We equip the works of a customer who builds injection moulding machines. Finished machines, each on a steel stand, must go from assembly to buffer bays and dispatch without forklift or crane, so we need a low-profile driverless transport vehicle (AGV), about 20 a year.

1. Payload 8 t, centred lengthwise, with its centre of gravity up to 150 mm off the centre line.
2. It drives under the stand through an opening 1,400 mm wide and 630 mm high. Keep 80 mm free at each side and 25 mm above. The stand rests on crosswise bearers 1.5 to 3.8 m apart.
3. Overall length at most 5.4 m. In the bays, on level floor, it must move sideways and turn on the spot.
4. Carry the stand 25 mm clear of the floor. At a standstill, raise it 70 mm. Full lift within 25 s.
5. At least 0.4 m/s laden. The aisles, driven straight, have 10 mm steps and 30 mm grooves.
6. The floor takes 20 kN per wheel.
7. Dry hall with plastic dust, 5 to 40 °C. Four hours' work between charges.
8. 48 V supply and 10.2 kW of installed motor power. It docks itself at our stations: power shoes 46 mm above and below a height of 292 mm, on the centre line, and pilot contacts at that height, 67 mm to each side.
9. ISO 3691-4. It must see the test piece 4 m away.
10. If it fails under a load, staff must be able to isolate it, lower it and free its brakes from outside. Batteries come out sideways.
11. It is unloaded by a 4 t crane.
12. Build cost €95,000 at this volume.

The maker should have machining, sheet metal, welding, painting, assembly and electrical work in house, and regular suppliers of castings, forgings, extrusions, mouldings, gears, heat treatment, grinding, plating and circuit boards.

**Design reasoning**

## What 11 tonnes ask of the floor

I allow 3 t for the vehicle, so 11 t or 108 kN stand on the floor. On four wheels that is 27 kN each, over the 20 kN limit. On eight it is 13.5 kN. With the load 150 mm off centre and supports 940 mm apart, one side takes 66% of it: (8,000 × 0.66 / 4 + 3,000 / 8) × 9.81 = 16.6 kN per wheel. This is the design load.

## Sideways under a 630 mm stand

| Choice | Taken | Alternative, and why it loses |
|---|---|---|
| Sideways travel | Mecanum wheels, 450 mm | Steered drives need a slewing bearing and a steering motor each, and scuff as they turn under load |
| Floor contact | Four rockers, two wheels each | Eight rigid wheels: some would hang free at a 10 mm step |
| Driven wheels | The outer four | Driving all eight doubles motors, drives and their cost |
| Lift | The whole body rises on four cylinders | A separate table needs height above the beams, which already fill 414 to 594 mm |
| Lifting force | Hydraulic | Screw jacks hold level, but don't share load on a warped floor |

The deck is 600 mm high and the body 1,200 mm wide. Wheels, rocker pivots and cylinders all lie 470 mm from the centre plane, so with central contact the wheel load goes straight up into the cylinder.

## Rollers, axles and rockers

Each wheel has eight rollers at 45° between welded cheek discs. The contact runs out to 175 × tan 22.5° = 72 mm from the wheel's middle, and that sets the bending:

- **Axle, 42CrMo4.** The contact is then 205 mm outside the outer bearing, and at rated torque the slanted rollers add 2.5 kN of side force at the wheel's radius. At the 65 mm shoulder, (16.6 kN × 205 mm + 2.5 kN × 225 mm) × 96.5/117.5 = 3.3 kN·m, or 121 MPa of rotating bending. I estimate the notched limit at 165 MPa, still to be tested.
- **Trunnion.** Two wheels give 33 kN, 121 mm outside the 80 mm journal's shoulder, and the side force adds 0.6 kN·m: 4.6 kN·m, or 92 MPa.

Spherical roller bearings in bolted housings align themselves to the welded plates. The rocker swings ±3°, so one wheel can stand 57 mm above its partner. Its closed box is also the chain case, which keeps the dust out.

## Getting over a 10 mm step

Climbing 10 mm takes 0.31 of a wheel's load. Two wheels climb together: 2 × 13.5 × 0.31 = 8.4 kN. At an assumed 3% rolling resistance the other six add 2.4 kN. Four drives must give 10.8 kN, or about 610 N·m each.

A 2 kW motor gives 6.4 N·m. A 50:1 reducer and a 14/28-tooth chain make 100:1, so at 90% efficiency a wheel gets about 570 N·m continuously and 1,100 N·m at peak. The step therefore uses short-time torque. The chain lets the reducer carry half the wheel torque and puts the motor between the axles. Left and right motors are staggered, because their housings end 3 mm from the centre plane and their power and encoder plugs cross it.

At 3,000 rpm the wheel runs at 0.71 m/s. Laden speed is set to 0.5 m/s.

## Raising body and stand together

Body and load weigh about 9.6 t. Four 80 mm bores need 94 kN / (4 × 5,027 mm²) = 47 bar. The worst corner at 150 mm offset needs 59 bar, or about 65 with friction, below the pump's stop at 70. The friction is an estimate: if the first vehicle needs more, the stop must go up, and the relief valve leaves 78 bar for that. With 8 l/min, divided four ways, the body rises at 6.6 mm/s.

The rods only push. Two 60 mm columns per corner, in bushed sleeves, take traction and side loads. Small accumulators let all four corners bear.

The stroke is 110 mm up and 10 mm down. Driving is allowed only up to 65 mm, where the scan plane is already 143 mm above the floor.

## A frame under the bearers

The bearers rest over two 180 × 80 × 8 box beams, and the deck sheet is only a cover. An offset load puts 60 kN on one beam, as two 30 kN forces 590 mm inside the cylinders' line: 17.7 kN·m, or about 115 MPa in S355. That is with bearers 1.5 m apart; at 3.8 m they lie 560 mm outside the line and bend the beams slightly less, so the beams carry the whole range.

## Twenty vehicles, 1,280 rollers

At 20 a year, casting patterns and press tools wouldn't pay for themselves. Cut plate and welding keep the cost down. Only the roller treads come in numbers that justify a mould.

| Pieces | Material | Process, and what it asks |
|---|---|---|
| Main beams | S355 | Sawn box section; tapped after welding |
| Webs, seats, rocker plates, discs, lugs | S355 | Laser-cut and welded; 0.4 mm play round bosses |
| Deck, skirts, panels, trays | S235 | Laser-cut, folded where needed; skin edges broken |
| Lift pads | S355 | Plasma-cut; only seats and holes machined |
| Yokes | S355 | Sawn flat bar, bored |
| Housings, sleeves, hubs, trunnions | S355 | Turned; related seats in one chucking where possible |
| Axles, stop collars | 42CrMo4 | Turned; axle seats ground |
| Roller tread, core, pin | Polyurethane, S355, 16MnCr5 | Moulded on the turned core; pin hardened and ground |
| Trunnion bushes, columns | Phosphor bronze, shaft steel | Turned; ground and chromed |
| Charging block, contacts | PA6, copper | Milled |
| Bumper bars | Aluminium 6061-T6 | Sawn flat bar |

Gear motors, cylinders, power pack, bearings, chains, batteries, drives and sensors are bought.

## Power, leads and stopping

Two 51.2 V, 200 Ah packs hold 20.5 kWh. Power leads and signal leads run mainly along opposite sides, through rubber-edged windows in the webs. Motor leads hang in loops that take the lift's stroke. The electronics have no fans.

Four safety scanners, two contact edges and four stop buttons act through a safety controller. A stop removes drive torque and closes brakes and lowering valves. A lockable isolator and a pendant socket sit behind an opening in the right skirt. The pendant, with its own battery, lowers the body and frees the brakes.

## Building it and getting at it

1. Weld, tap and paint the frame.
2. Bolt pads, sleeves and cylinders under their seats, then raise each complete bogie into its guides.
3. Fit the ends, batteries, trays, leads and hoses.
4. Close skirts and deck.

With the right skirt off, the packs roll out sideways while the deck stays on. Four M24 sockets take the crane's lifting eyes.

## Check against the brief

| Need | Verdict |
|---|---|
| 8 t, 150 mm off centre | Missed in the life of the lug welds (75 MPa at this offset, against 66, or 49 with a safety factor), which is to be tested once they are stronger; lift met by calculation (59 bar, about 65 with friction, against 70), the friction to be measured; static strength at 16.6 kN per wheel met in beams, trunnions and axles (at most 121 MPa, against a yield of 295 or more), and still to be worked out for the roller pins; the webs' seams at the beams last about 380,000 lifts by calculation, also to be tested |
| Stand opening | Met when centred: 96 mm at each side over screw heads, 30 mm above; steering within the 16 mm to spare is to be tested |
| Length 5.4 m | Met: 4.85 m over bumper and scanner hood |
| Sideways, turning | To be tested, and on level floor only; the lugs run about 8 mm above it, and about 5 mm once the treads give under load; the drives' 10 kN sideways is 9% of the weight, and the rollers' resistance has still to be measured |
| Lift | Full lift met by calculation: 80 mm less about 6 mm of give in beams and treads is 74 mm, in 18 s from the bottom. Carrying height met by calculation: at 65 mm the stand is raised 35 mm, less the same give 29 mm, where a driving height of 60 mm would leave only 24 mm with an offset load; both heights to be tested |
| 0.4 m/s laden | Met: 0.5 m/s |
| Steps and grooves | Met lengthwise by calculation, at peak torque on the step; a wheel sinks 0.5 mm in a groove |
| 20 kN per wheel | Met on a flat floor; to be tested on the site's warp |
| Dust, 5 to 40 °C | To be tested |
| Four hours | To be tested; 3.2 kN × 0.5 m/s at 70% efficiency, plus 0.3 kW for electronics, is 2.6 kW, or 6 h on 80% of the charge |
| 48 V, 10.2 kW, station contacts | Met: 4 × 2 + 2.2 kW; contacts at the given places; docking by itself, with lidar and infrared sensor, to be tested at a station |
| ISO 3691-4, 4 m | To be tested; the scanners have a 5 m field |
| Recovery, side batteries | Met, with the service pendant supplied as a separate tool |
| 4 t crane | Met at an estimated 3 t; to be weighed |
| €95,000 | Not costed; four drives instead of eight and cut-plate weldments serve it, but bought parts and shop hours must be priced before release |

The tightest point is the welds of the roller lugs: an estimated stress range of 61 MPa with a centred load, against a fatigue limit of 66. A load 150 mm off centre raises it to 61 × 16.6/13.5 = 75 MPa, so wheels that often carry such loads have a limited life. A lug that breaks can drop a corner under 8 t, so before release the lugs need a thicker foot and a larger weld that bring the 75 MPa under 66 / 1.35 = 49, with 1.35 as the safety factor. The feet may get tight beside the neighbouring rollers, and it must be proved on a test wheel.

The webs' seams run round the beams' corners, so at their ends the same offset gives almost the beam's full 115 MPa, over the limit. But that limit is for 5 million load changes, and a beam sees one per lift. With the same safety factor, 5 million × (66 / (115 × 1.35))³ is about 380,000 lifts, or 10 years at 100 a day, all at the worst offset, so the walls stay at 8 mm.

The lugs' stronger foot and weld have still to be sized, so the model that follows doesn't have them; both must be in before release.

design.py (build123d, millimetres) builds the pieces and their assembly, and ends with product, the parts list, where each made piece names the folder of its shop programs. Its other words: bodies: what moves as one, the first standing still; joins: how the copies of a body hold; joints: a tree, each at 0 in the pose drawn; stops: copies that meet at the end of a range; couples: gears, screws, belts and cables; rolls: how it runs on the floor; cables: drawn only; order: each copy with the way it comes from, and how far; show: about six seconds of the product at work; along: threaded on before the wire is fixed; carries: the load of its use; yearly: how many are made in a year; spec: the ratings, loads, sizes and flows of such a product; drives: what moves each axis; tools: tool points with their payload. Part 1 of 5:

FILE: design.py
"""Heavy transport AGV, 8 t: eight mecanum wheels on four rockers, the outer four driven, and a hydraulic whole-body lift.

x runs across the body, y along it (charging end at -y, scanner end at +y), z up.
"""
import math

from build123d import *

# ---------------------------------------------------------------- body
LENGTH, WIDTH, DECK_Z, SKIRT_Z, CORNER_R = 4600, 1200, 600, 90, 30
DECK_T, SKIN_T, SEAM = 6, 3, 1  # sheet thicknesses
EDGE_BREAK = 0.3  # at 45 degrees, on both sides of the open cut edges of deck, hatches, skirts and end panels
SIDE_X, END_Y, FRAME_TOP = WIDTH / 2, LENGTH / 2, DECK_Z - DECK_T
SKIN_TOP = FRAME_TOP - SEAM / 2
CORNER_SEAM_Y, MIDDLE_SEAM_Y = END_Y - 55, END_Y - 1200
SLOT_L, SLOT_H = 370, 76  # in the skirts, over each hub
SKIRT_RAIL_Z, SKIRT_RAIL_H, SKIRT_RAIL_T, SKIRT_RAIL_GAP = 95, 80, 5, 5  # inside the skirts, from post to post past each wheel
SEAM_SCREW = 12  # from a seam to the screws beside it
TOP_SCREW_Z, POST_SCREW_ZS = 582, (450, 315, 180)
END_SKIRT_TOP_YS, MIDDLE_SKIRT_TOP_YS = (1385, 1675, 1960), (-800, -170, 170, 800)
DECK_EDGE_X, END_DECK_YS, MIDDLE_DECK_YS = 575, (1130, 1485, 1840, 2195), (-1070, -640, -215, 215, 640, 1070)
END_DECK_BEAM_YS, MIDDLE_DECK_BEAM_YS = END_DECK_YS[1::2], MIDDLE_DECK_YS[1::3]
END_HATCH, MIDDLE_HATCH, HATCH_SCREW_IN = (1280, 2200), (500, MIDDLE_SEAM_Y), 40  # y of their edges; they lie on both beams and weigh under 25 kg
PULL_X, PULL_L, PULL_W, PULL_DISH, PULL_DEEP, PULL_R = 400, 92, 56, (64, 38), 11, 10
PULL_EARS, PULL_EAR_T, PULL_SCREW_X = 124, 4, 54  # under the deck
END_PULLS = [(x, 2080) for x in (-PULL_X, 0, PULL_X)] + [(-PULL_X, 1680), (PULL_X, 1680), (0, 1400)]
MIDDLE_PULLS = [(x, s * y) for s in (-1, 1) for y, xs in ((1000, (-1, 0, 1)), (580, (-1, 0, 1)), (270, (-1, 1))) for x in (k * PULL_X for k in xs)]
SOCKET_X, SOCKET_HOLE, CAMERA_HOLE = 350, 80, 115
FITTING_X, STOP_Z, SONAR_Z, DOCK_Z = 455, 385, 290, 513
STOP_HOLE, SONAR_HOLE, DOCK_HOLE = 22.3, 30.5, 18.5
PANEL_SCREWS = [(s * x, z) for s in (-1, 1) for x, z in ((FITTING_X, 453), (FITTING_X, 172), (190, 172))]
PANEL_MIDDLE_SCREW = (0, 465)
KEY_SWITCH_AT, START_AT = (-270, 350), (270, 350)  # on the scanner end
ANTENNAS, ANTENNA_THREAD, ANTENNA_DEEP, ANTENNA_HOLE = [(-270, 250), (270, 250)], 16, 18, 16.5  # on the scanner end
SERVICE_X, SERVICE_T, SERVICE_H, SERVICE_Z, SERVICE_OPENING = 545, 5, 110, 470, (230, 100)  # a recessed panel behind an opening in the right skirt
SERVICE_Y, ISOLATOR_Y, ISOLATOR_D, ISOLATOR_STUD, ISOLATOR_DEEP, PENDANT_Y, PENDANT_D, PENDANT_DEEP = -360, -405, 80, 20, 60, -290, 30, 40
CLEAR = {3: 3.4, 4: 4.5, 5: 5.5, 6: 6.6, 8: 9, 10: 11, 12: 13.5, 16: 17.5}  # clearance holes, ISO 273 medium
COUNTERSINK = {4: 9, 6: 13.4}  # ISO 10642

# charging plate
CHARGE_L, CHARGE_H, CHARGE_T, CHARGE_LAND, CHARGE_Z = 400, 195, 38, 4, 292
CHARGE_END_SLOPE, CHARGE_TOP_SLOPE = 45, 30
CHARGE_SCREWS = [(x, y) for x in (-123, 123) for y in (-40, 40)]
STRIP_L, STRIP_W, STRIP_Y, PILOT_L, PILOT_W, PILOT_X = 200, 40, 46, 66, 22, 67
CONTACT_T, CONTACT_R, CONTACT_FLOOR, CONTACT_THREAD = 20, 5, 19, 13
BLOCK_SLEEVE_D, TERMINAL_SLEEVE_D, SLEEVE_LIP, SLEEVE_LIP_T = 8, 11, 2.5, 1.5  # metal sleeves take the screws' squeeze off the nylon
STRIP_SCREW_X = 60
CONTACT_SCREWS = [(x, y) for x in (-STRIP_SCREW_X, STRIP_SCREW_X) for y in (-STRIP_Y, STRIP_Y)] + [(-PILOT_X, 0), (PILOT_X, 0)]
CHARGE_WINDOW = (190, 140)  # behind the block

# scanner bracket and bumpers
HOOD_W, HOOD_OUT, HOOD_Z, HOOD_T, HOOD_R = 220, 190, 375, 5, 10
GUARD_OUT, GUARD_TOP, GUARD_T, LIDAR_OUT, LIDAR_SCREW_X = 165, 528, 3, 115, 28
HOOD_SCREWS = [(x, z) for x in (-80, 80) for z in (440, 560)]
LIDAR_LEAD_Z, LEAD_HOLE, GLAND_THREAD = 555, 24, 16  # high enough over the shelf for a socket on the gland
BAR_W, BAR_H, BAR_Z, BAR_OUT, EDGE_W, EDGE_H = 25, 20, 40, 5, 25, 24
BRACKET_X, BRACKET_W, BRACKET_T, BRACKET_TOP, BRACKET_SCREW_X = 545, 50, 6, 140, 12
EDGE_LEAD_X = 380

# ---------------------------------------------------------------- wheels
WHEEL_R, WHEEL_X, PIVOT_Y, WHEEL_OFFSET = 225, 470, 1340, 540
ROLLERS, ROLLER_ANGLE = 8, 45
ROLLER_R, ROLLER_END_R, ROLLER_HALF = 50, 32.9, 117  # the barrel keeps the wheel round, and reaches 5 past the hand-over to the next roller
ROLLER_ORBIT = WHEEL_R - ROLLER_R
CORE_D, CORE_END_D, CORE_STRAIGHT, CORE_CONE, CORE_BORE, CORE_LAND = 65, 48, 35, 100, 30, 4.5  # the mould closes on the lands
GROOVE_ZS, GROOVE_W, GROOVE_DEEP = (52, 76), 6, 2  # they key the tread against the drive's thrust
NEEDLE_D, NEEDLE_L, PIN_D = 32, 30, 25  # HK 2530 2RS
THRUST_D, THRUST_CAGE_T, THRUST_RACE_T, THRUST_GAP = 42, 2, 3, 0.15  # AXK 2542 between two LS 2542; the core's rim closes round them with a greased gap
LUG_T, LUG_NOSE, LUG_W, LUG_KNEE, LUG_FOOT = 20, 18, 45, 25, 78
LUG_SPOT_D, LUG_SPOT, LUG_SPOT_R, LUG_PILOT = 52, 3.5, 3, 20  # the loose lug is faced on both sides round a pilot hole for the welding mandrel
ROLLER_PLAY, TREAD_GAP = 0.6, 2  # at each end, before the nut is torqued; core and thrust bearings scatter by 0.5 in all
LUG_DRAW = 0.3  # the nut draws a pair of lugs together by as much as a welded pair scatters
CORE_HALF, LUG_AT = ROLLER_HALF + CORE_LAND, ROLLER_HALF + TREAD_GAP
LUG_FACE = LUG_AT + LUG_SPOT
PIN_HEAD_D, PIN_HEAD_H, PIN_FLATS, PIN_THREAD, PIN_THREAD_L = 32, 5, 27, 16, 22
DISC_R, DISC_T, DISC_AT = 145, 15, 86.5
HUB_D, HUB_SEAT_D, HUB_IN, HUB_OUT, HUB_RECESS_D, HUB_BORE_L = 120, 110, 102, 100, 78, 118
PULLER_R, PULLER_THREAD = 47, 16  # four M8 under the cap take a puller whose spindle bears on the axle
CAP_D, CAP_T, CAP_SPIGOT, CAP_SCREW_R = 130, 6, 12, 19
WELD_PLAY = 0.4  # of a boss in a laser-cut hole
BEARING_PRESS = 0.04  # on the diameter of a ring that is pressed in or on

# ---------------------------------------------------------------- rocker and drive
CASE_IN, CASE_OUT, INNER_T, OUTER_T = 231, 323, 12, 15  # x of the chain room's walls
CASE_MID, ROCKER_R, FLANGE_T, CHAIN_GUARD_T, CHAIN_GUARD_LAP = (CASE_IN + CASE_OUT) / 2, 140, 10, 2, 45
CHAIN_GUARD_SCREW = WHEEL_OFFSET - 25
INNER_X, OUTER_X = CASE_IN - INNER_T, CASE_OUT + OUTER_T  # the rocker's outside faces
# Sealed spherical roller bearings align themselves to the welded plates: the outer one floats, the inner one locates the axle.
OUTER_BEARING, INNER_BEARING, BEARING_EDGE = (75, 130, 38), (55, 100, 31), 1.6  # BS2-2215-2RS and BS2-2211-2RS: bore, outside, width
OUTER_BEARING_X, INNER_BEARING_X, HOUSING_PLAY = 318, 204, 0.03
OUTER_HOUSING, INNER_HOUSING = (150, 200, 20, 22), (120, 170, 15, 20)  # spigot, flange, the flange's thickness, the spigot's length
OUTER_HOUSING_PCD, INNER_HOUSING_PCD, HOUSING_THROAT, BEARING_COVER_T = 175, 145, 91, 6
LOCKNUT_THREAD, LOCKNUT_D, LOCKNUT_T = 50, 70, 13  # KMK 10
AXLE_X, AXLE_L, AXLE_THREAD_L, AXLE_RELIEF, AXLE_FILLET = 189, 295, 12, 3.5, 1.5
SPROCKET_BORE, SPROCKET_STOP_X, AXLE_D, TAPER_X, TAPER = 65, 316, 85, 366, 1 / 10  # the cap draws the hub up the taper, free of play
KEY_W, KEY_H, KEY_L, KEY_SINK, KEY_RISE, SPROCKET_KEY_X, HUB_KEY_X = 18, 11, 63, 7, 4.4, 271, 416  # DIN 6885 A
CHAIN_PITCH, CHAIN_ROLLER, CHAIN_PIN, CHAIN_PLATE_H, CHAIN_WIDTHS = 25.4, 15.88, 8.28, 21, (17, 25.4, 31.8, 36)  # 16B-1
DRIVE_TEETH, WHEEL_TEETH, TOOTH_W, CHAIN_X, SET_SCREW_AT = 14, 28, 16.2, 256, 30
# Left and right gear motors stand staggered, so that each draws out past the other. Their chains: pitches in all, and round the wheel sprocket.
CHAINS = {"Long chain": (70, 14), "Short chain": (58, 16)}
SPROCKET_HUB, PINION_HUB = (100, -16, SPROCKET_STOP_X - CHAIN_X), (72, -28, 46)  # diameter, and both ends from the chain's middle
MOTOR_SEAT, MOTOR_SLIDE, MOTOR_PLATE, MOTOR_BOLT_AT = -77, 20, (220, 240, 12), (60, 98)  # the gear motor slides to tension its chain
JACK_LUG, JACK_AT, JACK_RISE, JACK_L = (40, 22, 15), 132, 10, 60
HAND_HOLE_D, HAND_HOLE_AT, HAND_COVER_D, HAND_COVER_T = 130, 350, 170, 3
REDUCER_SQ, REDUCER_PILOT, REDUCER_PCD, REDUCER_FLANGE, REDUCER_RATIO = 142, 130, 165, 15, 50
SHAFT_D, SHAFT_L, SHAFT_KEY, SHAFT_KEY_AT = 40, 97, (12, 8, 70, 5, 3.3), 58  # key: width, height, length, depth in shaft and hub
REDUCER_X, MOTOR_BACK, MOTOR_FACE = INNER_X - MOTOR_PLATE[2], 139, 125
MOTOR_SQ, MOTOR_L, BRAKE_L, ENCODER_L = 130, 165, 55, 35
POWER_PLUG, ENCODER_PLUG = (-10, 95, MOTOR_L - 30, 46, 95), (24, 80, MOTOR_L + BRAKE_L + 17, 20, 50)  # M40 and M17: x, y and z on the motor, diameter, length
BRAKE_PLUG, BRAKE_PLUG_TURN = (0, 80, MOTOR_L + BRAKE_L / 2, 15, 40), -90  # M12, turned to the motor's top
DOUBLER_L, DOUBLER_H, DOUBLER_T = 270, 250, 25
TRUNNION_D, TRUNNION_NECK, TRUNNION_SPIGOT, TRUNNION_SCREW_R, ROCKER_PLAY = 80, 110, 100, 25, 0.3
TRUNNION_VEE = 10  # at 45 degrees on the spigot's end, for the seam inside the rocker
STOP_PIN_D, STOP_PIN_AT, STOP_PIN_X, STOP_PIN_L, STOP_BORE, STOP_BORE_L, ROCK = 70, 228, 223, 222, 94, 35, 3  # through both plates; 65 kN with one wheel hanging free

# ---------------------------------------------------------------- lift
LIFT_DOWN, LIFT_CARRY, LIFT_UP = 10, 65, 110  # from the riding height; it travels at 65 at most, with a stand 35 off the floor, less 6 of give
YOKE_ENDS, YOKE_H, YOKE_W, YOKE_BORE = (-195, 295), 130, 110, 90
YOKE_TOP = WHEEL_R + YOKE_H / 2
BUSH_L, BUSH_FLANGE_D, BUSH_FLANGE_T, RETAINER_T = 44, 110, 4, 12
COLUMN_D, COLUMN_Y, COLUMN_SEAT, COLUMN_THREAD, COLLAR_D, COLLAR_T = 60, 150, 70, 38, 80, 14
COLUMN_SCREW_SINK, COLUMN_SINK_D = 18, 26
SADDLE_D, SADDLE_T, SADDLE_FLOOR, SADDLE_SINK, SADDLE_FLOAT, ROD_BALL_R = 70, 13, 7, 2, 2, 40  # the rod tilts in its saddle, which slides on the yoke
PAD_Z, PAD_L, PAD_W, PAD_T, PAD_SPOT = 422, 450, 200, 25, 1
PAD_BOLTS = [(sx * 78, sy * y) for sx in (-1, 1) for sy in (-1, 1) for y in (95, 200)]
SEAT_T, SEAT_OUT, SEAT_GAP, RIB_H, RIB_T = 15, 585, 5, 100, 10
PAD_TOP = PAD_Z - PAD_SPOT + PAD_T
SEAT_TOP = PAD_TOP + SEAT_T
SLEEVE_D, SLEEVE_BORE, SLEEVE_FLANGE_D, SLEEVE_FLANGE_T, SLEEVE_PCD, GUIDE_BUSH_L = 90, 65, 130, 18, 110, 40
SLEEVE_Z, SLEEVE_TOP = YOKE_TOP + LIFT_DOWN, PAD_TOP + 2
COLUMN_Z, COLUMN_TOP = YOKE_TOP - COLUMN_SEAT, SLEEVE_TOP + LIFT_UP
CYLINDER_BORE, CYLINDER_D, ROD_D, CYLINDER_Z, CYLINDER_TOP, CYLINDER_SQ, CYLINDER_SCREW = 80, 100, 50, 322, 585, 140, 52
PORT_Z, PORT_ANGLE, GAUGE_ANGLE, PORT_Y, BEAM_HOLE = 564, 35, 68, 70, 25
NIPPLE_THREAD, NIPPLE_DEEP = 8, 5.5  # DIN 71412 B, M8 x 1
SOCKET_D, SOCKET_THREAD, SOCKET_THREAD_L = 60, 24, 40  # for M24 lifting eyes

# ---------------------------------------------------------------- frame
BEAM_X, BEAM_W, BEAM_H, BEAM_WALL, BEAM_R = 280, 80, 180, 8, 16
BEAM_Z, BEAM_IN, BEAM_OUT = FRAME_TOP - BEAM_H, BEAM_X - BEAM_W / 2, BEAM_X + BEAM_W / 2
DECK_BEAM_X, HATCH_BEAM_X = BEAM_X + SEAM_SCREW, BEAM_X - SEAM_SCREW
RAIL, RAIL_T, RAIL_X, RAIL_END = 40, 6, SIDE_X - SKIN_T, END_Y - CORNER_R
WEB_T, BAY_Y, KEEL_X, KEEL_Z = 12, 500, 190, 374
WEB_COPE, WEB_BEVEL = 8, 5  # cross members and outriggers reach round the beams' corners, and are bevelled at 45 degrees on both faces
CROSS_YS = (MIDDLE_SEAM_Y, 2 * PIVOT_Y - MIDDLE_SEAM_Y)
SEAT_HALF = PIVOT_Y - MIDDLE_SEAM_Y - WEB_T / 2
WINDOW_X, WINDOW_Z, WINDOW_L, WINDOW_H, WINDOW_R = 120, 506, 190, 136, 15
END_FRAME_T, FRAME_Z = 8, 100
FRAME_END = END_Y - SKIN_T - END_FRAME_T
POST_W, POST_T, POST_YS = 50, 10, (BAY_Y, *CROSS_YS, CORNER_SEAM_Y)  # one on each side of every wheel
POST_X = RAIL_X - POST_T
LEG_W, LEG_TIP, LEG_Z = 50, 20, 170  # each outrigger runs down behind its post
TIE_Z, TIE_T, TIE_IN, TIE_BACK = 150, 5, 500, CORNER_SEAM_Y - POST_W / 2
SCANNER_Z, SCANNER_SQ, SCANNER_OFF, SCANNER_SCREW_X, MOUNT_T = 144, 100, 54, 36, 5  # they look out between skirt and bumper
LEVEL_GAP, LEVEL_SCREW_L, LEVEL_SCREWS = 4, 12, [(0, -36), (-28, 34), (28, 34)]  # three screws push against the two that pull: 3 degrees each way
FLOOR_Z, FLOOR_T, FLOOR_BACK, FLOOR_HOLE = 106, 8, -325, 60
FLOOR_TOP = FLOOR_Z + FLOOR_T
BRIDGE_Z, BRIDGE_T, BRIDGE_W, CAMERA_SCREW_X = 524, 6, 90, 68
RUNG_YS, RUNG_TOP, RUNG_W, RUNG_T = (BAY_Y / 2, PIVOT_Y), 535, 60, 8
TRAY_Z, TRAY_T, TRAY_LIP, TRAY_ROOM = 423, 5, 45, 5  # the room on each side takes up the weldment's width
TRAY_W = 2 * (BEAM_IN - TRAY_ROOM)
TRAY_NOTCH, TRAY_SCREW_X, TRAY_SLOT = (13, 50), 205, 6  # the lips stop short of the hangers
HANGER_W, HANGER_H, HANGER_REACH, HANGER_T = 40, 45, 55, 5
TRAY_TOP = TRAY_Z + TRAY_T
DRIVE_TRAY_Y, DRIVE_TRAY_L, END_TRAY_Y, END_TRAY_L = 800, 560, 1900, 600

# ---------------------------------------------------------------- equipment
BATTERY_Y, BATTERY_W, BATTERY_L, BATTERY_H = 275, 540, 380, 260  # low enough to roll out under a beam
BATTERY_PLUG_Z, BATTERY_PLUG, BATTERY_PLUG_DEEP = 120, (85, 50, 96), 25  # on the face that looks to the right skirt
BATTERY_SCREW_Y, BATTERY_SCREW_Z, BATTERY_THREAD = 45, 30, 16
HOLDER_W, HOLDER_H, HOLDER_REACH, HOLDER_T, HOLDER_SCREW_AT, HOLDER_SLOT = 140, 70, 95, 5, 70, 8
BUSBAR_X, BUSBAR_CASE = 410, (70, 80, 190)
TRACK_X, TRACK_Y, TRACK_L, TRACK_W, TRACK_H, TRACK_WEB, TRACK_PITCH, TRACK_SCREW_X = 140, 100, 880, 30, 20, 3, 40, 400
TRACK_SLOT = 4  # the middle screw locates a track, and the outer two sit in slots
GUIDE_H, GUIDE_T, GUIDE_GAP = 40, 8, 2
BATTERY_STOP_D, BATTERY_STOP_H = 16, 30
BATTERY_STOP_XS = (-(BATTERY_W + BATTERY_STOP_D) / 2 - 1, 570)
LEAD_Z, UPPER_LEAD_Z = 470, 505  # heights of the power terminals
BOARD_L, BOARD_W, BOARD_T, BOARD_RISE = 160, 100, 1.6, 20
BOARD_HOLES = [(x, y) for x in (-75, -38, 38, 75) for y in (-45, 45)]
BOARD_AT, BOARD_SUPPLY_X, BOARD_FRONT_X, BOARD_REAR_X, BOARD_PLUG_H = (-124, 1745), -57, 0, 0, 4
BOARD_CASE, BOARD_CASE_WALL, BOARD_CASE_SHIFT, TRUNK_THREAD = (210, 170, 52), 4, 8, 25  # shifted toward the CAN plug
BOARD_CASE_AT = (BOARD_AT[0] + BOARD_CASE_SHIFT, BOARD_AT[1])
FEET = {  # the M5 holes in the feet of each unit
    "Servo drive": [(x, y) for x in (-67, 67) for y in (-85, 85)],
    "Isolator": [(-50, 0), (50, 0)],
    "Battery busbar": [(0, -53), (0, 53)],
    "Brake relay": [(0, -47), (0, 47)],
    "Board case": [(x, y) for x in (-90, 90) for y in (-97, 97)],
    "Service socket": [(0, -28), (0, 28)],
    "Precharge resistor": [(-43, 0), (43, 0)],
    "Main fuse": [(0, -30), (0, 30)],
    "Contactor": [(0, -37), (0, 37)],
    "Distribution block": [(-90, 0), (90, 0)],
    "Converter": [(-110, 0), (110, 0)],
    "Hydraulic pack": [(x, y) for x in (-85, 85) for y in (-60, 60)],
    "Junction box": [(0, -70), (0, 70)],
    "Computer": [(x, y) for x in (-90, 90) for y in (-55, 55)],
    "Safety controller": [(-70, 0), (70, 0)],
    "Radio": [(-55, 0), (55, 0)],
    "Sounder": [(-36, 0), (36, 0)],
}
FOOT_PLATE = 4
DRIVE_X, DRIVE_Y, SWITCH_ROW_Y, BLOCK_Y, CONVERTER_Y, PACK_Y = 100, 950, -590, -730, 620, -1920
MINUS_X, CAN_X, CONTACTOR_XS, CHARGE_CONTACTOR_AT = -60, 160, (-12, 130), (-155, -2040)
FUSE_X, RESISTOR_Y, RESISTOR_H, RELAY_Y, RELAY_CASE = -170, -665, 25, 1000, (44, 76, 70)
BOX_X, BOX_Y, COMPUTER_AT, SAFETY_AT, RADIO_AT, SOUNDER_AT = 160, 2080, (110, 1760), (120, 2030), (-10, 1900), (-40, 2120)
TRAYS = {  # middle y, length, and each unit with its x and y
    "Power tray": (-DRIVE_TRAY_Y, DRIVE_TRAY_L, [("Servo drive", -DRIVE_X, -DRIVE_Y), ("Servo drive", DRIVE_X, -DRIVE_Y), ("Main fuse", FUSE_X, SWITCH_ROW_Y),
                                                  *(("Contactor", x, SWITCH_ROW_Y) for x in CONTACTOR_XS), ("Precharge resistor", CONTACTOR_XS[1], RESISTOR_Y), ("Distribution block", 0, BLOCK_Y),
                                                  ("Brake relay", 0, -RELAY_Y)]),
    "Drive tray": (DRIVE_TRAY_Y, DRIVE_TRAY_L, [("Servo drive", -DRIVE_X, DRIVE_Y), ("Servo drive", DRIVE_X, DRIVE_Y), ("Converter", 0, CONVERTER_Y), ("Brake relay", 0, RELAY_Y)]),
    "Pump tray": (-END_TRAY_Y, END_TRAY_L, [("Hydraulic pack", 0, PACK_Y), ("Contactor", *CHARGE_CONTACTOR_AT), ("Junction box", BOX_X, -BOX_Y)]),
    "Control tray": (END_TRAY_Y, END_TRAY_L, [("Computer", *COMPUTER_AT), ("Safety controller", *SAFETY_AT), ("Radio", *RADIO_AT), ("Sounder", *SOUNDER_AT), ("Junction box", -BOX_X, BOX_Y)]),
}

LOW = (Align.CENTER, Align.CENTER, Align.MIN)
HIGH = (Align.CENTER, Align.CENTER, Align.MAX)


def circle_of(radius, count, start=45):
    return [(radius * math.cos(a), radius * math.sin(a)) for k in range(count) for a in [math.radians(start + 360 * k / count)]]


def stepped(start, steps, edge, bore=False):
    """(radius, z) along a shaft or bore of (diameter, up to z) steps, with a chamfer on each outer corner."""
    inward, points, z0 = (1 if bore else -1), [], start
    for k, (d, z1) in enumerate(steps):
        r = d / 2
        before = edge if k == 0 else min(edge, inward * (steps[k - 1][0] - d) / 2)
        after = edge if k == len(steps) - 1 else min(edge, inward * (steps[k + 1][0] - d) / 2)
        points += [(r + inward * before, z0), (r, z0 + before)] if before > 0 else [(r, z0)]
        points += [(r, z1 - after), (r + inward * after, z1)] if after > 0 else [(r, z1)]
        z0 = z1
    return [p for k, p in enumerate(points) if k == 0 or math.dist(p, points[k - 1]) > 1e-6]


def half_section(outside, inside=None):
    """The sketch that a turned piece is revolved from."""
    inside = inside or [(0, outside[0][1]), (0, outside[-1][1])]
    with BuildSketch(Plane.XZ, mode=Mode.PRIVATE) as section:
        Polygon(*outside, *inside[::-1], align=None)
    return section.sketch


def blind_hole(d, thread, pitch):
    """A tapped hole that runs from the origin to -z: the thread at its major diameter, then the tap drill and its point."""
    core, deep = (d - pitch) / 2, thread + 3 * pitch
    with BuildPart(mode=Mode.PRIVATE) as hole:
        revolve(half_section([(0, -deep - 0.6 * core), (core, -deep), (core, -thread), (d / 2, -thread), (d / 2, 0)], [(0, 0)]), Axis.Z)
    return hole.part


def bent_strip(points, t, r):
    """The section of a sheet bent through right angles: its outer face runs through points, turning left, with inner radius r."""
    with BuildSketch(mode=Mode.PRIVATE) as section:
        with BuildLine():
            ways = [(Vector(b) - Vector(a)).normalized() for a, b in zip(points, points[1:])]
            lefts = [Vector(-w.Y, w.X) * t for w in ways]
            inner = [Vector(p) + s for p, s in zip(points, [lefts[0], *(a + b for a, b in zip(lefts, lefts[1:])), lefts[-1]])]
            FilletPolyline(*points, radius=r + t)
            FilletPolyline(*inner, radius=r)
            Line(points[0], inner[0])
            Line(points[-1], inner[-1])
        make_face()
    return section.sketch


# ================================================================ frame
def hatch_screw_ys(hatch):
    return hatch[0] + HATCH_SCREW_IN, hatch[1] - HATCH_SCREW_IN


BEAM_TOP_TAPS = [(DECK_BEAM_X - BEAM_X, y) for y in sorted([*MIDDLE_DECK_BEAM_YS, *(s * y for s in (-1, 1) for y in END_DECK_BEAM_YS)])]
BEAM_TOP_TAPS += [(HATCH_BEAM_X - BEAM_X, s * y) for s in (-1, 1) for hatch in (MIDDLE_HATCH, END_HATCH) for y in hatch_screw_ys(hatch)]
HANGER_YS = [y + s * (length - HANGER_W) / 2 for y, length, _ in TRAYS.values() for s in (-1, 1)]
BEAM_LEADS = [(s * PIVOT_Y + k * PORT_Y, PORT_Z) for s in (-1, 1) for k in (-1, 1)]
ISOLATOR_STUDS = [(u * ISOLATOR_STUD, v * ISOLATOR_STUD) for u in (1, -1) for v in (-1, 1)]  # main pole in and out, charging pole in and out
SERVICE_LEADS = [(ISOLATOR_Y + u, SERVICE_Z + v) for u, v in ISOLATOR_STUDS[1:]] + [(PENDANT_Y, SERVICE_Z)]  # both beams are drilled alike
RAIL_TOP_YS = sorted([*MIDDLE_DECK_YS, *(s * y for s in (-1, 1) for y in END_DECK_YS)])
END_SKIRT_POST_YS = (MIDDLE_SEAM_Y + SEAM_SCREW, CORNER_SEAM_Y - SEAM_SCREW)
MIDDLE_SKIRT_POST_YS = [s * y for s in (-1, 1) for y in (MIDDLE_SEAM_Y - SEAM_SCREW, BAY_Y - SEAM_SCREW)]
END_SKIRT_SCREWS = [(y, TOP_SCREW_Z) for y in END_SKIRT_TOP_YS] + [(y, z) for y in END_SKIRT_POST_YS for z in (TOP_SCREW_Z, *POST_SCREW_ZS)]
MIDDLE_SKIRT_SCREWS = [(y, TOP_SCREW_Z) for y in MIDDLE_SKIRT_TOP_YS] + [(y, z) for y in MIDDLE_SKIRT_POST_YS for z in (TOP_SCREW_Z, *POST_SCREW_ZS)]
RETURN_SCREWS = [(CORNER_SEAM_Y + SEAM_SCREW, z) for z in (TOP_SCREW_Z, *POST_SCREW_ZS)]
RAIL_SIDE_YS = sorted({s * y for s in (-1, 1) for y, z in END_SKIRT_SCREWS + MIDDLE_SKIRT_SCREWS + RETURN_SCREWS if z == TOP_SCREW_Z})


def make_main_beam():
    """Box section 180 x 80 x 8 along y."""
    with BuildPart() as beam:
        with BuildSketch(Plane.XZ):
            RectangleRounded(BEAM_W, BEAM_H, BEAM_R)
            RectangleRounded(BEAM_W - 2 * BEAM_WALL, BEAM_H - 2 * BEAM_WALL, BEAM_R - BEAM_WALL, mode=Mode.SUBTRACT)
        extrude(amount=FRAME_END, both=True)
        middle = BEAM_Z + BEAM_H / 2
        with Locations(*[(x, y, BEAM_H / 2) for x, y in BEAM_TOP_TAPS]):
            Hole(6 / 2, BEAM_WALL + 1)
        with Locations(*[Location((0, y, z - middle), (0, 90, 0)) for y, z in BEAM_LEADS + SERVICE_LEADS]):
            Hole(BEAM_HOLE / 2, BEAM_W)
    return beam.part


def make_edge_rail():
    """Angle 40 x 40 x 6 along y, its corner on the axis: the deck lies on the x leg, the skirts on the z leg."""
    with BuildPart() as rail:
        with BuildSketch(Plane.XZ):
            Rectangle(RAIL, RAIL_T, align=Align.MIN)
            Rectangle(RAIL_T, RAIL, align=Align.MIN)
        extrude(amount=RAIL_END, both=True)
        with Locations(*[(RAIL_X - DECK_EDGE_X, y, RAIL_T) for y in RAIL_TOP_YS]):
            Hole(6 / 2, RAIL_T + 1)
        with Locations(*[Location((0, y, FRAME_TOP - TOP_SCREW_Z), (0, -90, 0)) for y in RAIL_SIDE_YS]):
            Hole(6 / 2, RAIL_T + 1)
    return rail.part


def beam_cope():
    """What a web leaves free for a beam on x = 0: its section, and the vees that are welded through."""
    with BuildPart(mode=Mode.PRIVATE) as cope:
        with BuildSketch():
            with Locations((0, BEAM_Z + BEAM_H / 2)):
                RectangleRounded(BEAM_W + 2 * WEB_BEVEL, BEAM_H + 2 * WEB_BEVEL, BEAM_R + WEB_BEVEL)
        extrude(amount=WEB_BEVEL, both=True)
        chamfer(cope.edges().group_by(Axis.Z)[-1], WEB_BEVEL)
        extrude(cope.faces().sort_by(Axis.Z)[-1], WEB_T / 2 - WEB_BEVEL)
        mirror(about=Plane.XY.offset(WEB_T / 2))
    return cope.part


def make_cross_member(bottom=BEAM_Z, cope=WEB_COPE):
    """The deep lower chord carries the shear past the cable ways."""
    end = BEAM_IN + cope
    with BuildPart() as web:
        with BuildSketch():
            with Locations((0, bottom)):
                Rectangle(2 * end, FRAME_TOP - bottom, align=(Align.CENTER, Align.MIN))
            Polygon((-end, BEAM_Z), (-KEEL_X, KEEL_Z), (KEEL_X, KEEL_Z), (end, BEAM_Z), align=None)
            with Locations((-WINDOW_X, WINDOW_Z), (WINDOW_X, WINDOW_Z)):
                RectangleRounded(WINDOW_L, WINDOW_H, WINDOW_R, mode=Mode.SUBTRACT)  # cable ways
            if bottom < BEAM_Z:
                with Locations((0, 300)):
                    RectangleRounded(360, 190, 40, mode=Mode.SUBTRACT)
        extrude(amount=WEB_T)
        if cope:
            with Locations((-BEAM_X, 0), (BEAM_X, 0)):
                add(beam_cope(), mode=Mode.SUBTRACT)
    return web.part


def make_bay_bulkhead():
    return make_cross_member(FRAME_Z, cope=0)


def make_outrigger():
    with BuildPart() as web:
        with BuildSketch():
            Polygon((BEAM_OUT - WEB_COPE, BEAM_Z), (POST_X - LEG_W, BEAM_Z), (POST_X - LEG_TIP, LEG_Z), (POST_X, LEG_Z), (POST_X, FRAME_TOP - RAIL_T),
                    (RAIL_X - RAIL - 1, FRAME_TOP - RAIL_T), (RAIL_X - RAIL - 1, FRAME_TOP), (BEAM_OUT - WEB_COPE, FRAME_TOP), align=None)
            with Locations((WHEEL_X - 15, 520)):
                SlotOverall(130, 56, mode=Mode.SUBTRACT)
        extrude(amount=WEB_T)
        with Locations((BEAM_X, 0)):
            add(beam_cope(), mode=Mode.SUBTRACT)
    return web.part


PAD_SCREWS = [(x, s * COLUMN_Y + y) for s in (-1, 1) for x, y in circle_of(SLEEVE_PCD / 2, 4)]
CYLINDER_SCREWS = [(x * CYLINDER_SCREW, y * CYLINDER_SCREW) for x in (-1, 1) for y in (-1, 1)]
PAD_BORE = CYLINDER_D + 1
SLEEVE_SPOT_D, CYLINDER_SPOT_SQ, CYLINDER_SPOT_R = SLEEVE_FLANGE_D + 4, CYLINDER_SQ + 4, 17


def make_lift_pad():
    """Machined by itself and bolted under its seat. The origin is on the cylinder's axis, level with the three spot faces."""
    columns = ((0, -COLUMN_Y), (0, COLUMN_Y))
    with BuildPart() as pad:
        with BuildSketch(Plane.XY.offset(-PAD_SPOT)):
            RectangleRounded(PAD_W, PAD_L, 10)
        extrude(amount=PAD_T)
        with BuildSketch():
            RectangleRounded(CYLINDER_SPOT_SQ, CYLINDER_SPOT_SQ, CYLINDER_SPOT_R)
            with Locations(*columns):
                Circle(SLEEVE_SPOT_D / 2)
        extrude(amount=-PAD_SPOT, mode=Mode.SUBTRACT)
        Hole(PAD_BORE / 2)
        with Locations(*columns):
            Hole(SLEEVE_D / 2)
        chamfer(pad.edges().filter_by(GeomType.CIRCLE).filter_by(lambda e: SLEEVE_D - 1 < 2 * e.radius < PAD_BORE + 1).group_by(Axis.Z)[0], 1)
        with Locations(*PAD_SCREWS, *CYLINDER_SCREWS):
            Hole(10 / 2)
        with Locations(*PAD_BOLTS):
            Hole(CLEAR[12] / 2)
    return pad.part


def make_pad_seat():
    """Welded between the beam and two outriggers; the lift pad presses up against it."""
    with BuildPart() as seat:
        with Locations((BEAM_OUT - WHEEL_X, 0)):
            Box(SEAT_OUT - BEAM_OUT, 2 * SEAT_HALF, SEAT_T, align=(Align.MIN, Align.CENTER, Align.MIN))
        Hole(CYLINDER_D / 2 + SEAT_GAP)
        with Locations((0, -COLUMN_Y), (0, COLUMN_Y)):
            Hole(SLEEVE_D / 2 + SEAT_GAP)
        with Locations(*PAD_BOLTS):
            Hole(12 / 2)
    return seat.part


def make_pad_rib():
    with BuildPart() as rib:
        Box(2 * SEAT_HALF, RIB_H, RIB_T, align=(Align.CENTER, Align.MIN, Align.MIN))
    return rib.part


SOCKET_L = CYLINDER_TOP - SEAT_TOP
SOCKET_OUTSIDE = stepped(0, [(SOCKET_D, SOCKET_L)], 2)


def make_lifting_socket():
    with BuildPart() as socket:
        revolve(half_section(SOCKET_OUTSIDE), Axis.Z)
        with Locations((0, 0, SOCKET_L)):
            add(blind_hole(SOCKET_THREAD, SOCKET_THREAD_L, 3), mode=Mode.SUBTRACT)
    return socket.part


END_FRAME_TAPS = PANEL_SCREWS + [PANEL_MIDDLE_SCREW] + [(x, CHARGE_Z + y) for x, y in CHARGE_SCREWS]


def make_end_frame():
    with BuildPart() as frame:
        with BuildSketch():
            with Locations((0, FRAME_Z)):
                Rectangle(2 * (SIDE_X - CORNER_R), FRAME_TOP - FRAME_Z, align=(Align.CENTER, Align.MIN))
            with Locations((0, CHARGE_Z)):
                RectangleRounded(*CHARGE_WINDOW, WINDOW_R, mode=Mode.SUBTRACT)
            with Locations(*[(s * FITTING_X, (STOP_Z + SONAR_Z) / 2) for s in (-1, 1)]):
                RectangleRounded(110, 170, WINDOW_R, mode=Mode.SUBTRACT)
            with Locations(*[(s * START_AT[0], 295) for s in (-1, 1)]):
                RectangleRounded(190, 190, WINDOW_R, mode=Mode.SUBTRACT)
            with Locations((0, (DOCK_Z + LIDAR_LEAD_Z) / 2)):
                SlotCenterToCenter(LIDAR_LEAD_Z - DOCK_Z, 50, rotation=90, mode=Mode.SUBTRACT)
        extrude(amount=END_FRAME_T)
        with Locations(*END_FRAME_TAPS):
            Hole(6 / 2)
        with Locations(*HOOD_SCREWS):
            Hole(CLEAR[5] / 2)
    return frame.part


POST_TAPS = [(s * SEAM_SCREW, z) for s in (-1, 1) for z in POST_SCREW_ZS]


def make_skirt_post():
    with BuildPart() as post:
        with Locations((0, FRAME_Z)):
            Box(POST_W, FRAME_TOP - RAIL - FRAME_Z, POST_T, align=(Align.CENTER, Align.MIN, Align.MIN))
        with Locations(*POST_TAPS):
            Hole(6 / 2)
    return post.part


def make_corner_tie():
    with BuildPart() as tie:
        with BuildSketch():
            Polygon((POST_X - POST_W / 2, TIE_BACK), (POST_X, TIE_BACK), (POST_X, RAIL_END), (SIDE_X - CORNER_R, FRAME_END), (TIE_IN, FRAME_END), align=None)
        extrude(amount=TIE_T)
    return tie.part


SCANNER_SCREWS = [(-SCANNER_SCREW_X, 0), (SCANNER_SCREW_X, 0)]


def make_scanner_mount():
    """The origin is over the scanner's axis; the +y edge is welded to the frame."""
    with BuildPart() as mount:
        with BuildSketch() as plan:
            with Locations((0, SCANNER_OFF)):
                Rectangle(SCANNER_SQ, SCANNER_SQ / 2 + SCANNER_OFF, align=(Align.CENTER, Align.MAX))
            fillet(plan.vertices().group_by(Axis.Y)[0], 20)
        extrude(amount=MOUNT_T)
        with Locations(*SCANNER_SCREWS):
            Hole(CLEAR[5] / 2)
        with Locations(*LEVEL_SCREWS):
            Hole(6 / 2)
    return mount.part


BRACKET_REACH = END_Y + BAR_OUT + BAR_W - FRAME_END + BRACKET_T
BRACKET_SCREWS = [(s * BRACKET_SCREW_X, BRACKET_REACH - BAR_W / 2) for s in (-1, 1)]
BRACKET_H = BRACKET_TOP - BAR_Z - BAR_H


def make_bumper_bracket():
    with BuildPart() as bracket:
        extrude(Plane.YZ * bent_strip([(0, BRACKET_H), (0, 0), (BRACKET_REACH, 0)], BRACKET_T, BRACKET_T), BRACKET_W / 2, both=True)
        with Locations(*BRACKET_SCREWS):
            Hole(CLEAR[6] / 2)
    return bracket.part


FLOOR_L = 2 * BAY_Y - WEB_T
FLOOR_BATTERY_TAPS = [(BATTERY_W / 2 + HOLDER_SCREW_AT, s * BATTERY_Y + k * BATTERY_SCREW_Y) for s in (-1, 1) for k in (-1, 1)]
FLOOR_BUSBAR_TAPS = [(BUSBAR_X + x, y) for x, y in FEET["Battery busbar"]]
FLOOR_STOP_TAPS = [(x, s * BATTERY_Y) for x in BATTERY_STOP_XS for s in (-1, 1)]
TRACK_YS = [s * BATTERY_Y + k * TRACK_Y for s in (-1, 1) for k in (-1, 1)]
TRACK_SCREWS = [(TRACK_X + k * TRACK_SCREW_X, y) for y in TRACK_YS for k in (-1, 0, 1)]
CAMERA_SCREWS = [(-CAMERA_SCREW_X, 0), (CAMERA_SCREW_X, 0)]


def make_bay_floor():
    """It reaches to the right skirt, where the batteries roll out."""
    with BuildPart() as floor:
        with BuildSketch():
            with Locations((FLOOR_BACK, 0)):
                Rectangle(POST_X - FLOOR_BACK, FLOOR_L, align=(Align.MIN, Align.CENTER))
            with Locations((POST_X, 0)):
                RectangleRounded(2 * SCANNER_SQ + 20, SCANNER_SQ + 20, 20, mode=Mode.SUBTRACT)  # round the side scanner
        extrude(amount=FLOOR_T)
        Hole(FLOOR_HOLE / 2)  # the floor-code camera looks through it
        with Locations(*FLOOR_BATTERY_TAPS, *FLOOR_STOP_TAPS):
            Hole(8 / 2)
        with Locations(*CAMERA_SCREWS, *TRACK_SCREWS, *FLOOR_BUSBAR_TAPS):
            Hole(5 / 2)
    return floor.part


def make_battery_guide():
    """Stands on edge beside a pack's way, and stiffens the floor."""
    with BuildPart() as guide:
        with BuildSketch() as side:
            Rectangle(TRACK_L, GUIDE_H, align=(Align.CENTER, Align.MIN))
            chamfer(side.vertices().group_by(Axis.Y)[-1], 15)
        extrude(amount=GUIDE_T / 2, both=True)
    return guide.part


HOLDER_SLOTS = [(s * BATTERY_SCREW_Y, HOLDER_SCREW_AT) for s in (-1, 1)]
HOLDER_HOLES = [(s * BATTERY_SCREW_Y, TRACK_H + BATTERY_SCREW_Z) for s in (-1, 1)]


def make_battery_holder():
    """Goes on once the pack is home: its back is screwed to the pack's face at y = 0, its foot to the floor."""
    with BuildPart() as holder:
        extrude(Plane.YZ * bent_strip([(0, HOLDER_H), (0, 0), (HOLDER_REACH, 0)], HOLDER_T, HOLDER_T), HOLDER_W / 2, both=True)
        with BuildSketch():
            with Locations(*HOLDER_SLOTS):
                SlotCenterToCenter(HOLDER_SLOT, CLEAR[8], rotation=90)
        extrude(amount=HOLDER_T, mode=Mode.SUBTRACT)
        with Locations(*[Location((x, 0, z), (90, 0, 0)) for x, z in HOLDER_HOLES]):
            Hole(CLEAR[8] / 2)
    return holder.part


SERVICE_UNITS = {"Isolator": (ISOLATOR_Y, ISOLATOR_D), "Service socket": (PENDANT_Y, PENDANT_D)}
SERVICE_TAPS = [(y + u, v) for unit, (y, _) in SERVICE_UNITS.items() for u, v in FEET[unit]]


def make_service_panel():
    """Welded between two outriggers, above the rear battery's way; x is the distance along the body, and the face is z = 0."""
    with BuildPart() as panel:
        with Locations((-BAY_Y / 2, 0)):
            Box(BAY_Y - WEB_T, SERVICE_H, SERVICE_T, align=HIGH)
        for y, d in SERVICE_UNITS.values():
            with Locations((y, 0)):
                Hole((d + 1) / 2)
        with Locations(*SERVICE_TAPS):
            Hole(5 / 2)
    return panel.part


def make_camera_bridge():
    with BuildPart() as bridge:
        Box(2 * BEAM_IN, BRIDGE_W, BRIDGE_T, align=LOW)
        with Locations(*CAMERA_SCREWS):
            Hole(5 / 2)
    return bridge.part


def make_cable_rung():
    with BuildPart() as rung:
        Box(2 * BEAM_IN, RUNG_W, RUNG_T)
    return rung.part


HANGER_TAP = (0, BEAM_IN - TRAY_SCREW_X)


def make_tray_hanger():
    """Its back is welded to a beam at y = 0, and a tray's corner lies on its foot."""
    with BuildPart() as hanger:
        extrude(Plane.YZ * bent_strip([(0, HANGER_H), (0, 0), (HANGER_REACH, 0)], HANGER_T, HANGER_T), HANGER_W / 2, both=True)
        with Locations(HANGER_TAP):
            Hole(6 / 2)
    return hanger.part


def tray_taps(name):
    """The M5 holes in a tray, from its middle."""
    middle, _, units = TRAYS[name]
    return [(x + u, y + v - middle) for unit, x, y in units + [("Board case", *BOARD_CASE_AT)] * (name == "Control tray") for u, v in FEET[unit]]


def tray_slots(name):
    return [(s * TRAY_SCREW_X, k * (TRAYS[name][1] - HANGER_W) / 2) for s in (-1, 1) for k in (-1, 1)]


def make_tray(name):
    length = TRAYS[name][1]
    with BuildPart() as tray:
        section = bent_strip([(-TRAY_W / 2, TRAY_LIP), (-TRAY_W / 2, 0), (TRAY_W / 2, 0), (TRAY_W / 2, TRAY_LIP)], TRAY_T, TRAY_T)
        extrude(Plane.XZ * section, length / 2, both=True)
        with BuildSketch():
            with GridLocations(TRAY_W, length, 2, 2):
                Rectangle(2 * TRAY_NOTCH[0], 2 * TRAY_NOTCH[1])
            with Locations(*tray_slots(name)):
                SlotCenterToCenter(TRAY_SLOT, CLEAR[6])
        extrude(amount=TRAY_LIP, mode=Mode.SUBTRACT)
        with Locations(*tray_taps(name)):
            Hole(5 / 2)
    return tray.part


def make_power_tray():
    return make_tray("Power tray")


def make_drive_tray():
    return make_tray("Drive tray")


def make_pump_tray():
    return make_tray("Pump tray")


def make_control_tray():
    return make_tray("Control tray")

# ================================================================ deck, skirts and fittings
# A stand's bearers span both main beams: the sheet is a cover, and nothing stands proud of it.
END_DECK_SCREWS = [(s * x, y) for s in (-1, 1) for x, ys in ((DECK_EDGE_X, END_DECK_YS), (DECK_BEAM_X, END_DECK_BEAM_YS)) for y in ys]
MIDDLE_DECK_SCREWS = [(s * x, y) for s in (-1, 1) for x, ys in ((DECK_EDGE_X, MIDDLE_DECK_YS), (DECK_BEAM_X, MIDDLE_DECK_BEAM_YS)) for y in ys]
END_HATCH_SCREWS, MIDDLE_HATCH_SCREWS = ([(s * HATCH_BEAM_X, y) for s in (-1, 1) for y in hatch_screw_ys(hatch)] for hatch in (END_HATCH, MIDDLE_HATCH))
END_DECK_PULLS, MIDDLE_DECK_PULLS = ([(x, y) for x, y in pulls if x] for pulls in (END_PULLS, MIDDLE_PULLS))
END_HATCH_PULLS, MIDDLE_HATCH_PULLS = ([(x, y) for x, y in pulls if not x and y > 0] for pulls in (END_PULLS, MIDDLE_PULLS))
PULL_PLAY = 1


def pull_screws(pulls):
    return [(x + s * PULL_SCREW_X, y) for x, y in pulls for s in (-1, 1)]


def hatch_outline(hatch, grow):
    with BuildSketch(mode=Mode.PRIVATE) as outline:
        with Locations((0, sum(hatch) / 2)):
            Rectangle(2 * BEAM_X + grow, hatch[1] - hatch[0] + grow)
    return outline.sketch


def make_deck_plate(outline, pulls, screws):
    with BuildPart() as deck:
        with BuildSketch():
            add(outline)
            with Locations(*pulls):
                RectangleRounded(PULL_L + PULL_PLAY, PULL_W + PULL_PLAY, PULL_R, mode=Mode.SUBTRACT)
        extrude(amount=DECK_T)
        chamfer(deck.edges().filter_by(Plane.XY), EDGE_BREAK)
        for d, points in ((6, screws), (4, pull_screws(pulls))):
            with Locations(*[(x, y, DECK_T) for x, y in points]):
                CounterSinkHole(CLEAR[d] / 2, COUNTERSINK[d] / 2, counter_sink_angle=90)
    return deck.part


def make_end_deck():
    with BuildSketch() as plan:
        with Locations((0, MIDDLE_SEAM_Y + SEAM / 2)):
            Rectangle(WIDTH, END_Y - MIDDLE_SEAM_Y - SEAM / 2, align=(Align.CENTER, Align.MIN))
        fillet(plan.vertices().group_by(Axis.Y)[-1], CORNER_R)
        add(hatch_outline(END_HATCH, SEAM), mode=Mode.SUBTRACT)
        with Locations((-SOCKET_X, PIVOT_Y), (SOCKET_X, PIVOT_Y)):
            Circle(SOCKET_HOLE / 2, mode=Mode.SUBTRACT)
    return make_deck_plate(plan.sketch, END_DECK_PULLS, END_DECK_SCREWS)


def make_middle_deck():
    with BuildSketch() as plan:
        Rectangle(WIDTH, 2 * MIDDLE_SEAM_Y - SEAM)
        with PolarLocations(0, 2):
            add(hatch_outline(MIDDLE_HATCH, SEAM), mode=Mode.SUBTRACT)
        Circle(CAMERA_HOLE / 2, mode=Mode.SUBTRACT)
    return make_deck_plate(plan.sketch, MIDDLE_DECK_PULLS, MIDDLE_DECK_SCREWS)


def make_end_hatch():
    return make_deck_plate(hatch_outline(END_HATCH, -SEAM), END_HATCH_PULLS, END_HATCH_SCREWS)


def make_middle_hatch():
    return make_deck_plate(hatch_outline(MIDDLE_HATCH, -SEAM), MIDDLE_HATCH_PULLS, MIDDLE_HATCH_SCREWS)


def make_skirt(start, end, hubs, screws, opening=None):
    """Drawn flat: x is the distance along the body, y the height."""
    with BuildPart() as skirt:
        with BuildSketch():
            with Locations((start + SEAM / 2, SKIRT_Z)):
                Rectangle(end - start - SEAM, SKIN_TOP - SKIRT_Z, align=Align.MIN)
            with Locations(*[(y, WHEEL_R) for y in hubs]):
                SlotOverall(SLOT_L, SLOT_H, mode=Mode.SUBTRACT)
            if opening:
                with Locations((SERVICE_Y, SERVICE_Z)):
                    RectangleRounded(*opening, WINDOW_R, mode=Mode.SUBTRACT)
        extrude(amount=SKIN_T)
        chamfer(skirt.edges().filter_by(Plane.XY), EDGE_BREAK)
        with Locations(*screws):
            Hole(CLEAR[6] / 2)
    return skirt.part


def make_end_skirt():
    return make_skirt(MIDDLE_SEAM_Y, CORNER_SEAM_Y, [PIVOT_Y + WHEEL_OFFSET], END_SKIRT_SCREWS)


def make_middle_skirt(opening=None):
    return make_skirt(-MIDDLE_SEAM_Y, MIDDLE_SEAM_Y, [s * (PIVOT_Y - WHEEL_OFFSET) for s in (-1, 1)], MIDDLE_SKIRT_SCREWS, opening)


def make_service_skirt():
    return make_middle_skirt(SERVICE_OPENING)


SKIRT_RAILS = {"End skirt rail": POST_YS[2:], "Middle skirt rail": POST_YS[:2]}  # the posts that each runs between


def make_skirt_rail(name):
    """Stitch-welded to the skirt, so that it comes off with it and frees the wheel. 1300 N on the edge closes the 7.8 left to the lugs."""
    start, end = SKIRT_RAILS[name]
    with BuildPart() as rail:
        with BuildSketch():
            RectangleRounded(end - start - POST_W - 2 * SKIRT_RAIL_GAP, SKIRT_RAIL_H, 5, align=(Align.CENTER, Align.MIN))
        extrude(amount=SKIRT_RAIL_T)
    return rail.part


def make_end_skirt_rail():
    return make_skirt_rail("End skirt rail")


def make_middle_skirt_rail():
    return make_skirt_rail("Middle skirt rail")


RETURN_L = END_Y - CORNER_SEAM_Y - SEAM / 2
PANEL_HOLES = [(*p, CLEAR[6]) for p in PANEL_SCREWS] + [(s * FITTING_X, z, d) for s in (-1, 1) for z, d in ((STOP_Z, STOP_HOLE), (SONAR_Z, SONAR_HOLE))]
CHARGE_PANEL_HOLES = PANEL_HOLES + [(*PANEL_MIDDLE_SCREW, CLEAR[6]), (0, DOCK_Z, DOCK_HOLE)] + [(x, CHARGE_Z + y, CLEAR[6]) for x, y in CHARGE_SCREWS]
SCANNER_PANEL_HOLES = PANEL_HOLES + [(*p, CLEAR[5]) for p in HOOD_SCREWS] + [(*KEY_SWITCH_AT, STOP_HOLE), (*START_AT, STOP_HOLE), (0, LIDAR_LEAD_Z, LEAD_HOLE)] + [(*p, ANTENNA_HOLE) for p in ANTENNAS]


def end_panel_plan():
    return bent_strip([(-SIDE_X, RETURN_L), (-SIDE_X, 0), (SIDE_X, 0), (SIDE_X, RETURN_L)], SKIN_T, CORNER_R - SKIN_T)


def make_end_panel(holes, window=None):
    """The outer face lies on y = 0 and looks to -y; the corners wrap round to the side seams."""
    with BuildPart() as panel:
        extrude(Plane.XY.offset(SKIRT_Z) * end_panel_plan(), SKIN_TOP - SKIRT_Z, dir=(0, 0, 1))
        chamfer(panel.edges().filter_by(lambda e: e.length > 2 * SKIN_T), EDGE_BREAK)
        with BuildSketch(Plane.XZ):
            for x, z, d in holes:
                with Locations((x, z)):
                    Circle(d / 2)
            if window:
                with Locations((0, CHARGE_Z)):
                    RectangleRounded(*window, WINDOW_R)
        extrude(amount=-SKIN_T, mode=Mode.SUBTRACT)
        with Locations(*[Location((0, END_Y - y, z), (0, 90, 0)) for y, z in RETURN_SCREWS]):
            Hole(CLEAR[6] / 2)
    return panel.part


def make_charging_end_panel():
    return make_end_panel(CHARGE_PANEL_HOLES, CHARGE_WINDOW)


def make_scanner_end_panel():
    return make_end_panel(SCANNER_PANEL_HOLES)


CHARGE_RISE = CHARGE_T - CHARGE_LAND
CHARGE_FACE = (CHARGE_L - 2 * CHARGE_RISE * math.tan(math.radians(CHARGE_END_SLOPE)), CHARGE_H - 2 * CHARGE_RISE * math.tan(math.radians(CHARGE_TOP_SLOPE)))
POCKET_PLAY, CHARGE_SINK_D, CHARGE_SINK, TERMINAL_SINK_D = 0.4, 14, 8, 17
POCKETS = [(0, s * STRIP_Y, STRIP_L, STRIP_W) for s in (-1, 1)] + [(s * PILOT_X, 0, PILOT_L, PILOT_W) for s in (-1, 1)]


def make_charging_block():
    with BuildPart() as block:
        Box(CHARGE_L, CHARGE_H, CHARGE_LAND, align=LOW)
        with BuildSketch(Plane.XY.offset(CHARGE_LAND)):
            Rectangle(CHARGE_L, CHARGE_H)
        with BuildSketch(Plane.XY.offset(CHARGE_T)):
            Rectangle(*CHARGE_FACE)
        loft(ruled=True)
        with BuildSketch(Plane.XY.offset(CONTACT_FLOOR)):
            for x, y, length, width in POCKETS:
                with Locations((x, y)):
                    RectangleRounded(length + POCKET_PLAY, width + POCKET_PLAY, CONTACT_R)
        extrude(amount=CHARGE_T, mode=Mode.SUBTRACT)
        with Locations(*[Location((x, y, 0), (180, 0, 0)) for x, y in CONTACT_SCREWS]):
            CounterBoreHole(TERMINAL_SLEEVE_D / 2, TERMINAL_SINK_D / 2, SLEEVE_LIP_T)
        with Locations(*[(x, y, CHARGE_T) for x, y in CHARGE_SCREWS]):
            CounterBoreHole(BLOCK_SLEEVE_D / 2, CHARGE_SINK_D / 2, CHARGE_SINK + SLEEVE_LIP_T)
    return block.part


def make_contact(length, width, screws):
    """Tapped from behind, so that the terminal screws hold it and its face stays smooth."""
    with BuildPart() as contact:
        with BuildSketch():
            RectangleRounded(length, width, CONTACT_R)
        extrude(amount=CONTACT_T)
        with Locations(*[Location((x, 0, 0), (180, 0, 0)) for x in screws]):
            add(blind_hole(8, CONTACT_THREAD, 1.25), mode=Mode.SUBTRACT)
    return contact.part


def make_power_contact():
    return make_contact(STRIP_L, STRIP_W, (-STRIP_SCREW_X, STRIP_SCREW_X))


def make_pilot_contact():
    return make_contact(PILOT_L, PILOT_W, (0,))


def make_scanner_hood():
    """Back wall and roof; the back lies on y = 0 and the roof reaches to -y."""
    with BuildPart() as hood:
        extrude(Plane.YZ * bent_strip([(0, HOOD_Z), (0, DECK_Z), (-HOOD_OUT, DECK_Z)], HOOD_T, HOOD_T), HOOD_W / 2, both=True)
        fillet(hood.edges().filter_by(Axis.Z).group_by(Axis.Y)[0], HOOD_R)
        with Locations(*[Location((x, 0, z), (90, 0, 0)) for x, z in HOOD_SCREWS]):
            Hole(5 / 2, 2 * HOOD_T)
        with Locations(Location((0, 0, LIDAR_LEAD_Z), (90, 0, 0))):
            Hole(GLAND_THREAD / 2, 2 * HOOD_T)
    return hood.part


def make_scanner_guard():
    with BuildPart() as guard:
        plan = bent_strip([(-HOOD_W / 2, -HOOD_T), (-HOOD_W / 2, -GUARD_OUT), (HOOD_W / 2, -GUARD_OUT), (HOOD_W / 2, -HOOD_T)], GUARD_T, GUARD_T)
        extrude(plan, GUARD_TOP - HOOD_Z, dir=(0, 0, 1))
    return guard.part


def make_scanner_shelf():
    with BuildPart() as shelf:
        with BuildSketch() as plan:
            with Locations((0, -HOOD_T)):
                Rectangle(HOOD_W - 2 * GUARD_T - 0.4, GUARD_OUT - GUARD_T - HOOD_T - 0.2, align=(Align.CENTER, Align.MAX))
            fillet(plan.vertices().group_by(Axis.Y)[0], GUARD_T)
        extrude(amount=GUARD_T)
        with Locations((-LIDAR_SCREW_X, -LIDAR_OUT), (LIDAR_SCREW_X, -LIDAR_OUT)):
            Hole(CLEAR[5] / 2)
    return shelf.part


BAR_SCREW_XS = [s * BRACKET_X + k * BRACKET_SCREW_X for s in (-1, 1) for k in (-1, 1)]
EDGE_LEAD_HOLE = 8


def make_bumper_bar():
    with BuildPart() as bar:
        Box(WIDTH, BAR_W, BAR_H)
        with Locations(*[(x, 0) for x in BAR_SCREW_XS]):
            Hole(6 / 2)
        with Locations(Location((EDGE_LEAD_X, 0, 0), (90, 0, 0))):
            Hole(EDGE_LEAD_HOLE / 2)
    return bar.part


# ================================================================ mecanum wheel
def taper_r(x):
    return (AXLE_D - TAPER * (x - TAPER_X)) / 2


HUB_FLOOR, HUB_KEY_FLOOR = HUB_BORE_L - HUB_IN, taper_r(HUB_KEY_X) - KEY_SINK
HUB_OUTSIDE = stepped(-HUB_IN, [(HUB_SEAT_D, DISC_T / 2 - DISC_AT), (HUB_D, DISC_AT - DISC_T / 2), (HUB_SEAT_D, HUB_OUT)], 1)
HUB_TAPER = [(taper_r(WHEEL_X + z), z) for z in (1 - HUB_IN, HUB_FLOOR)]
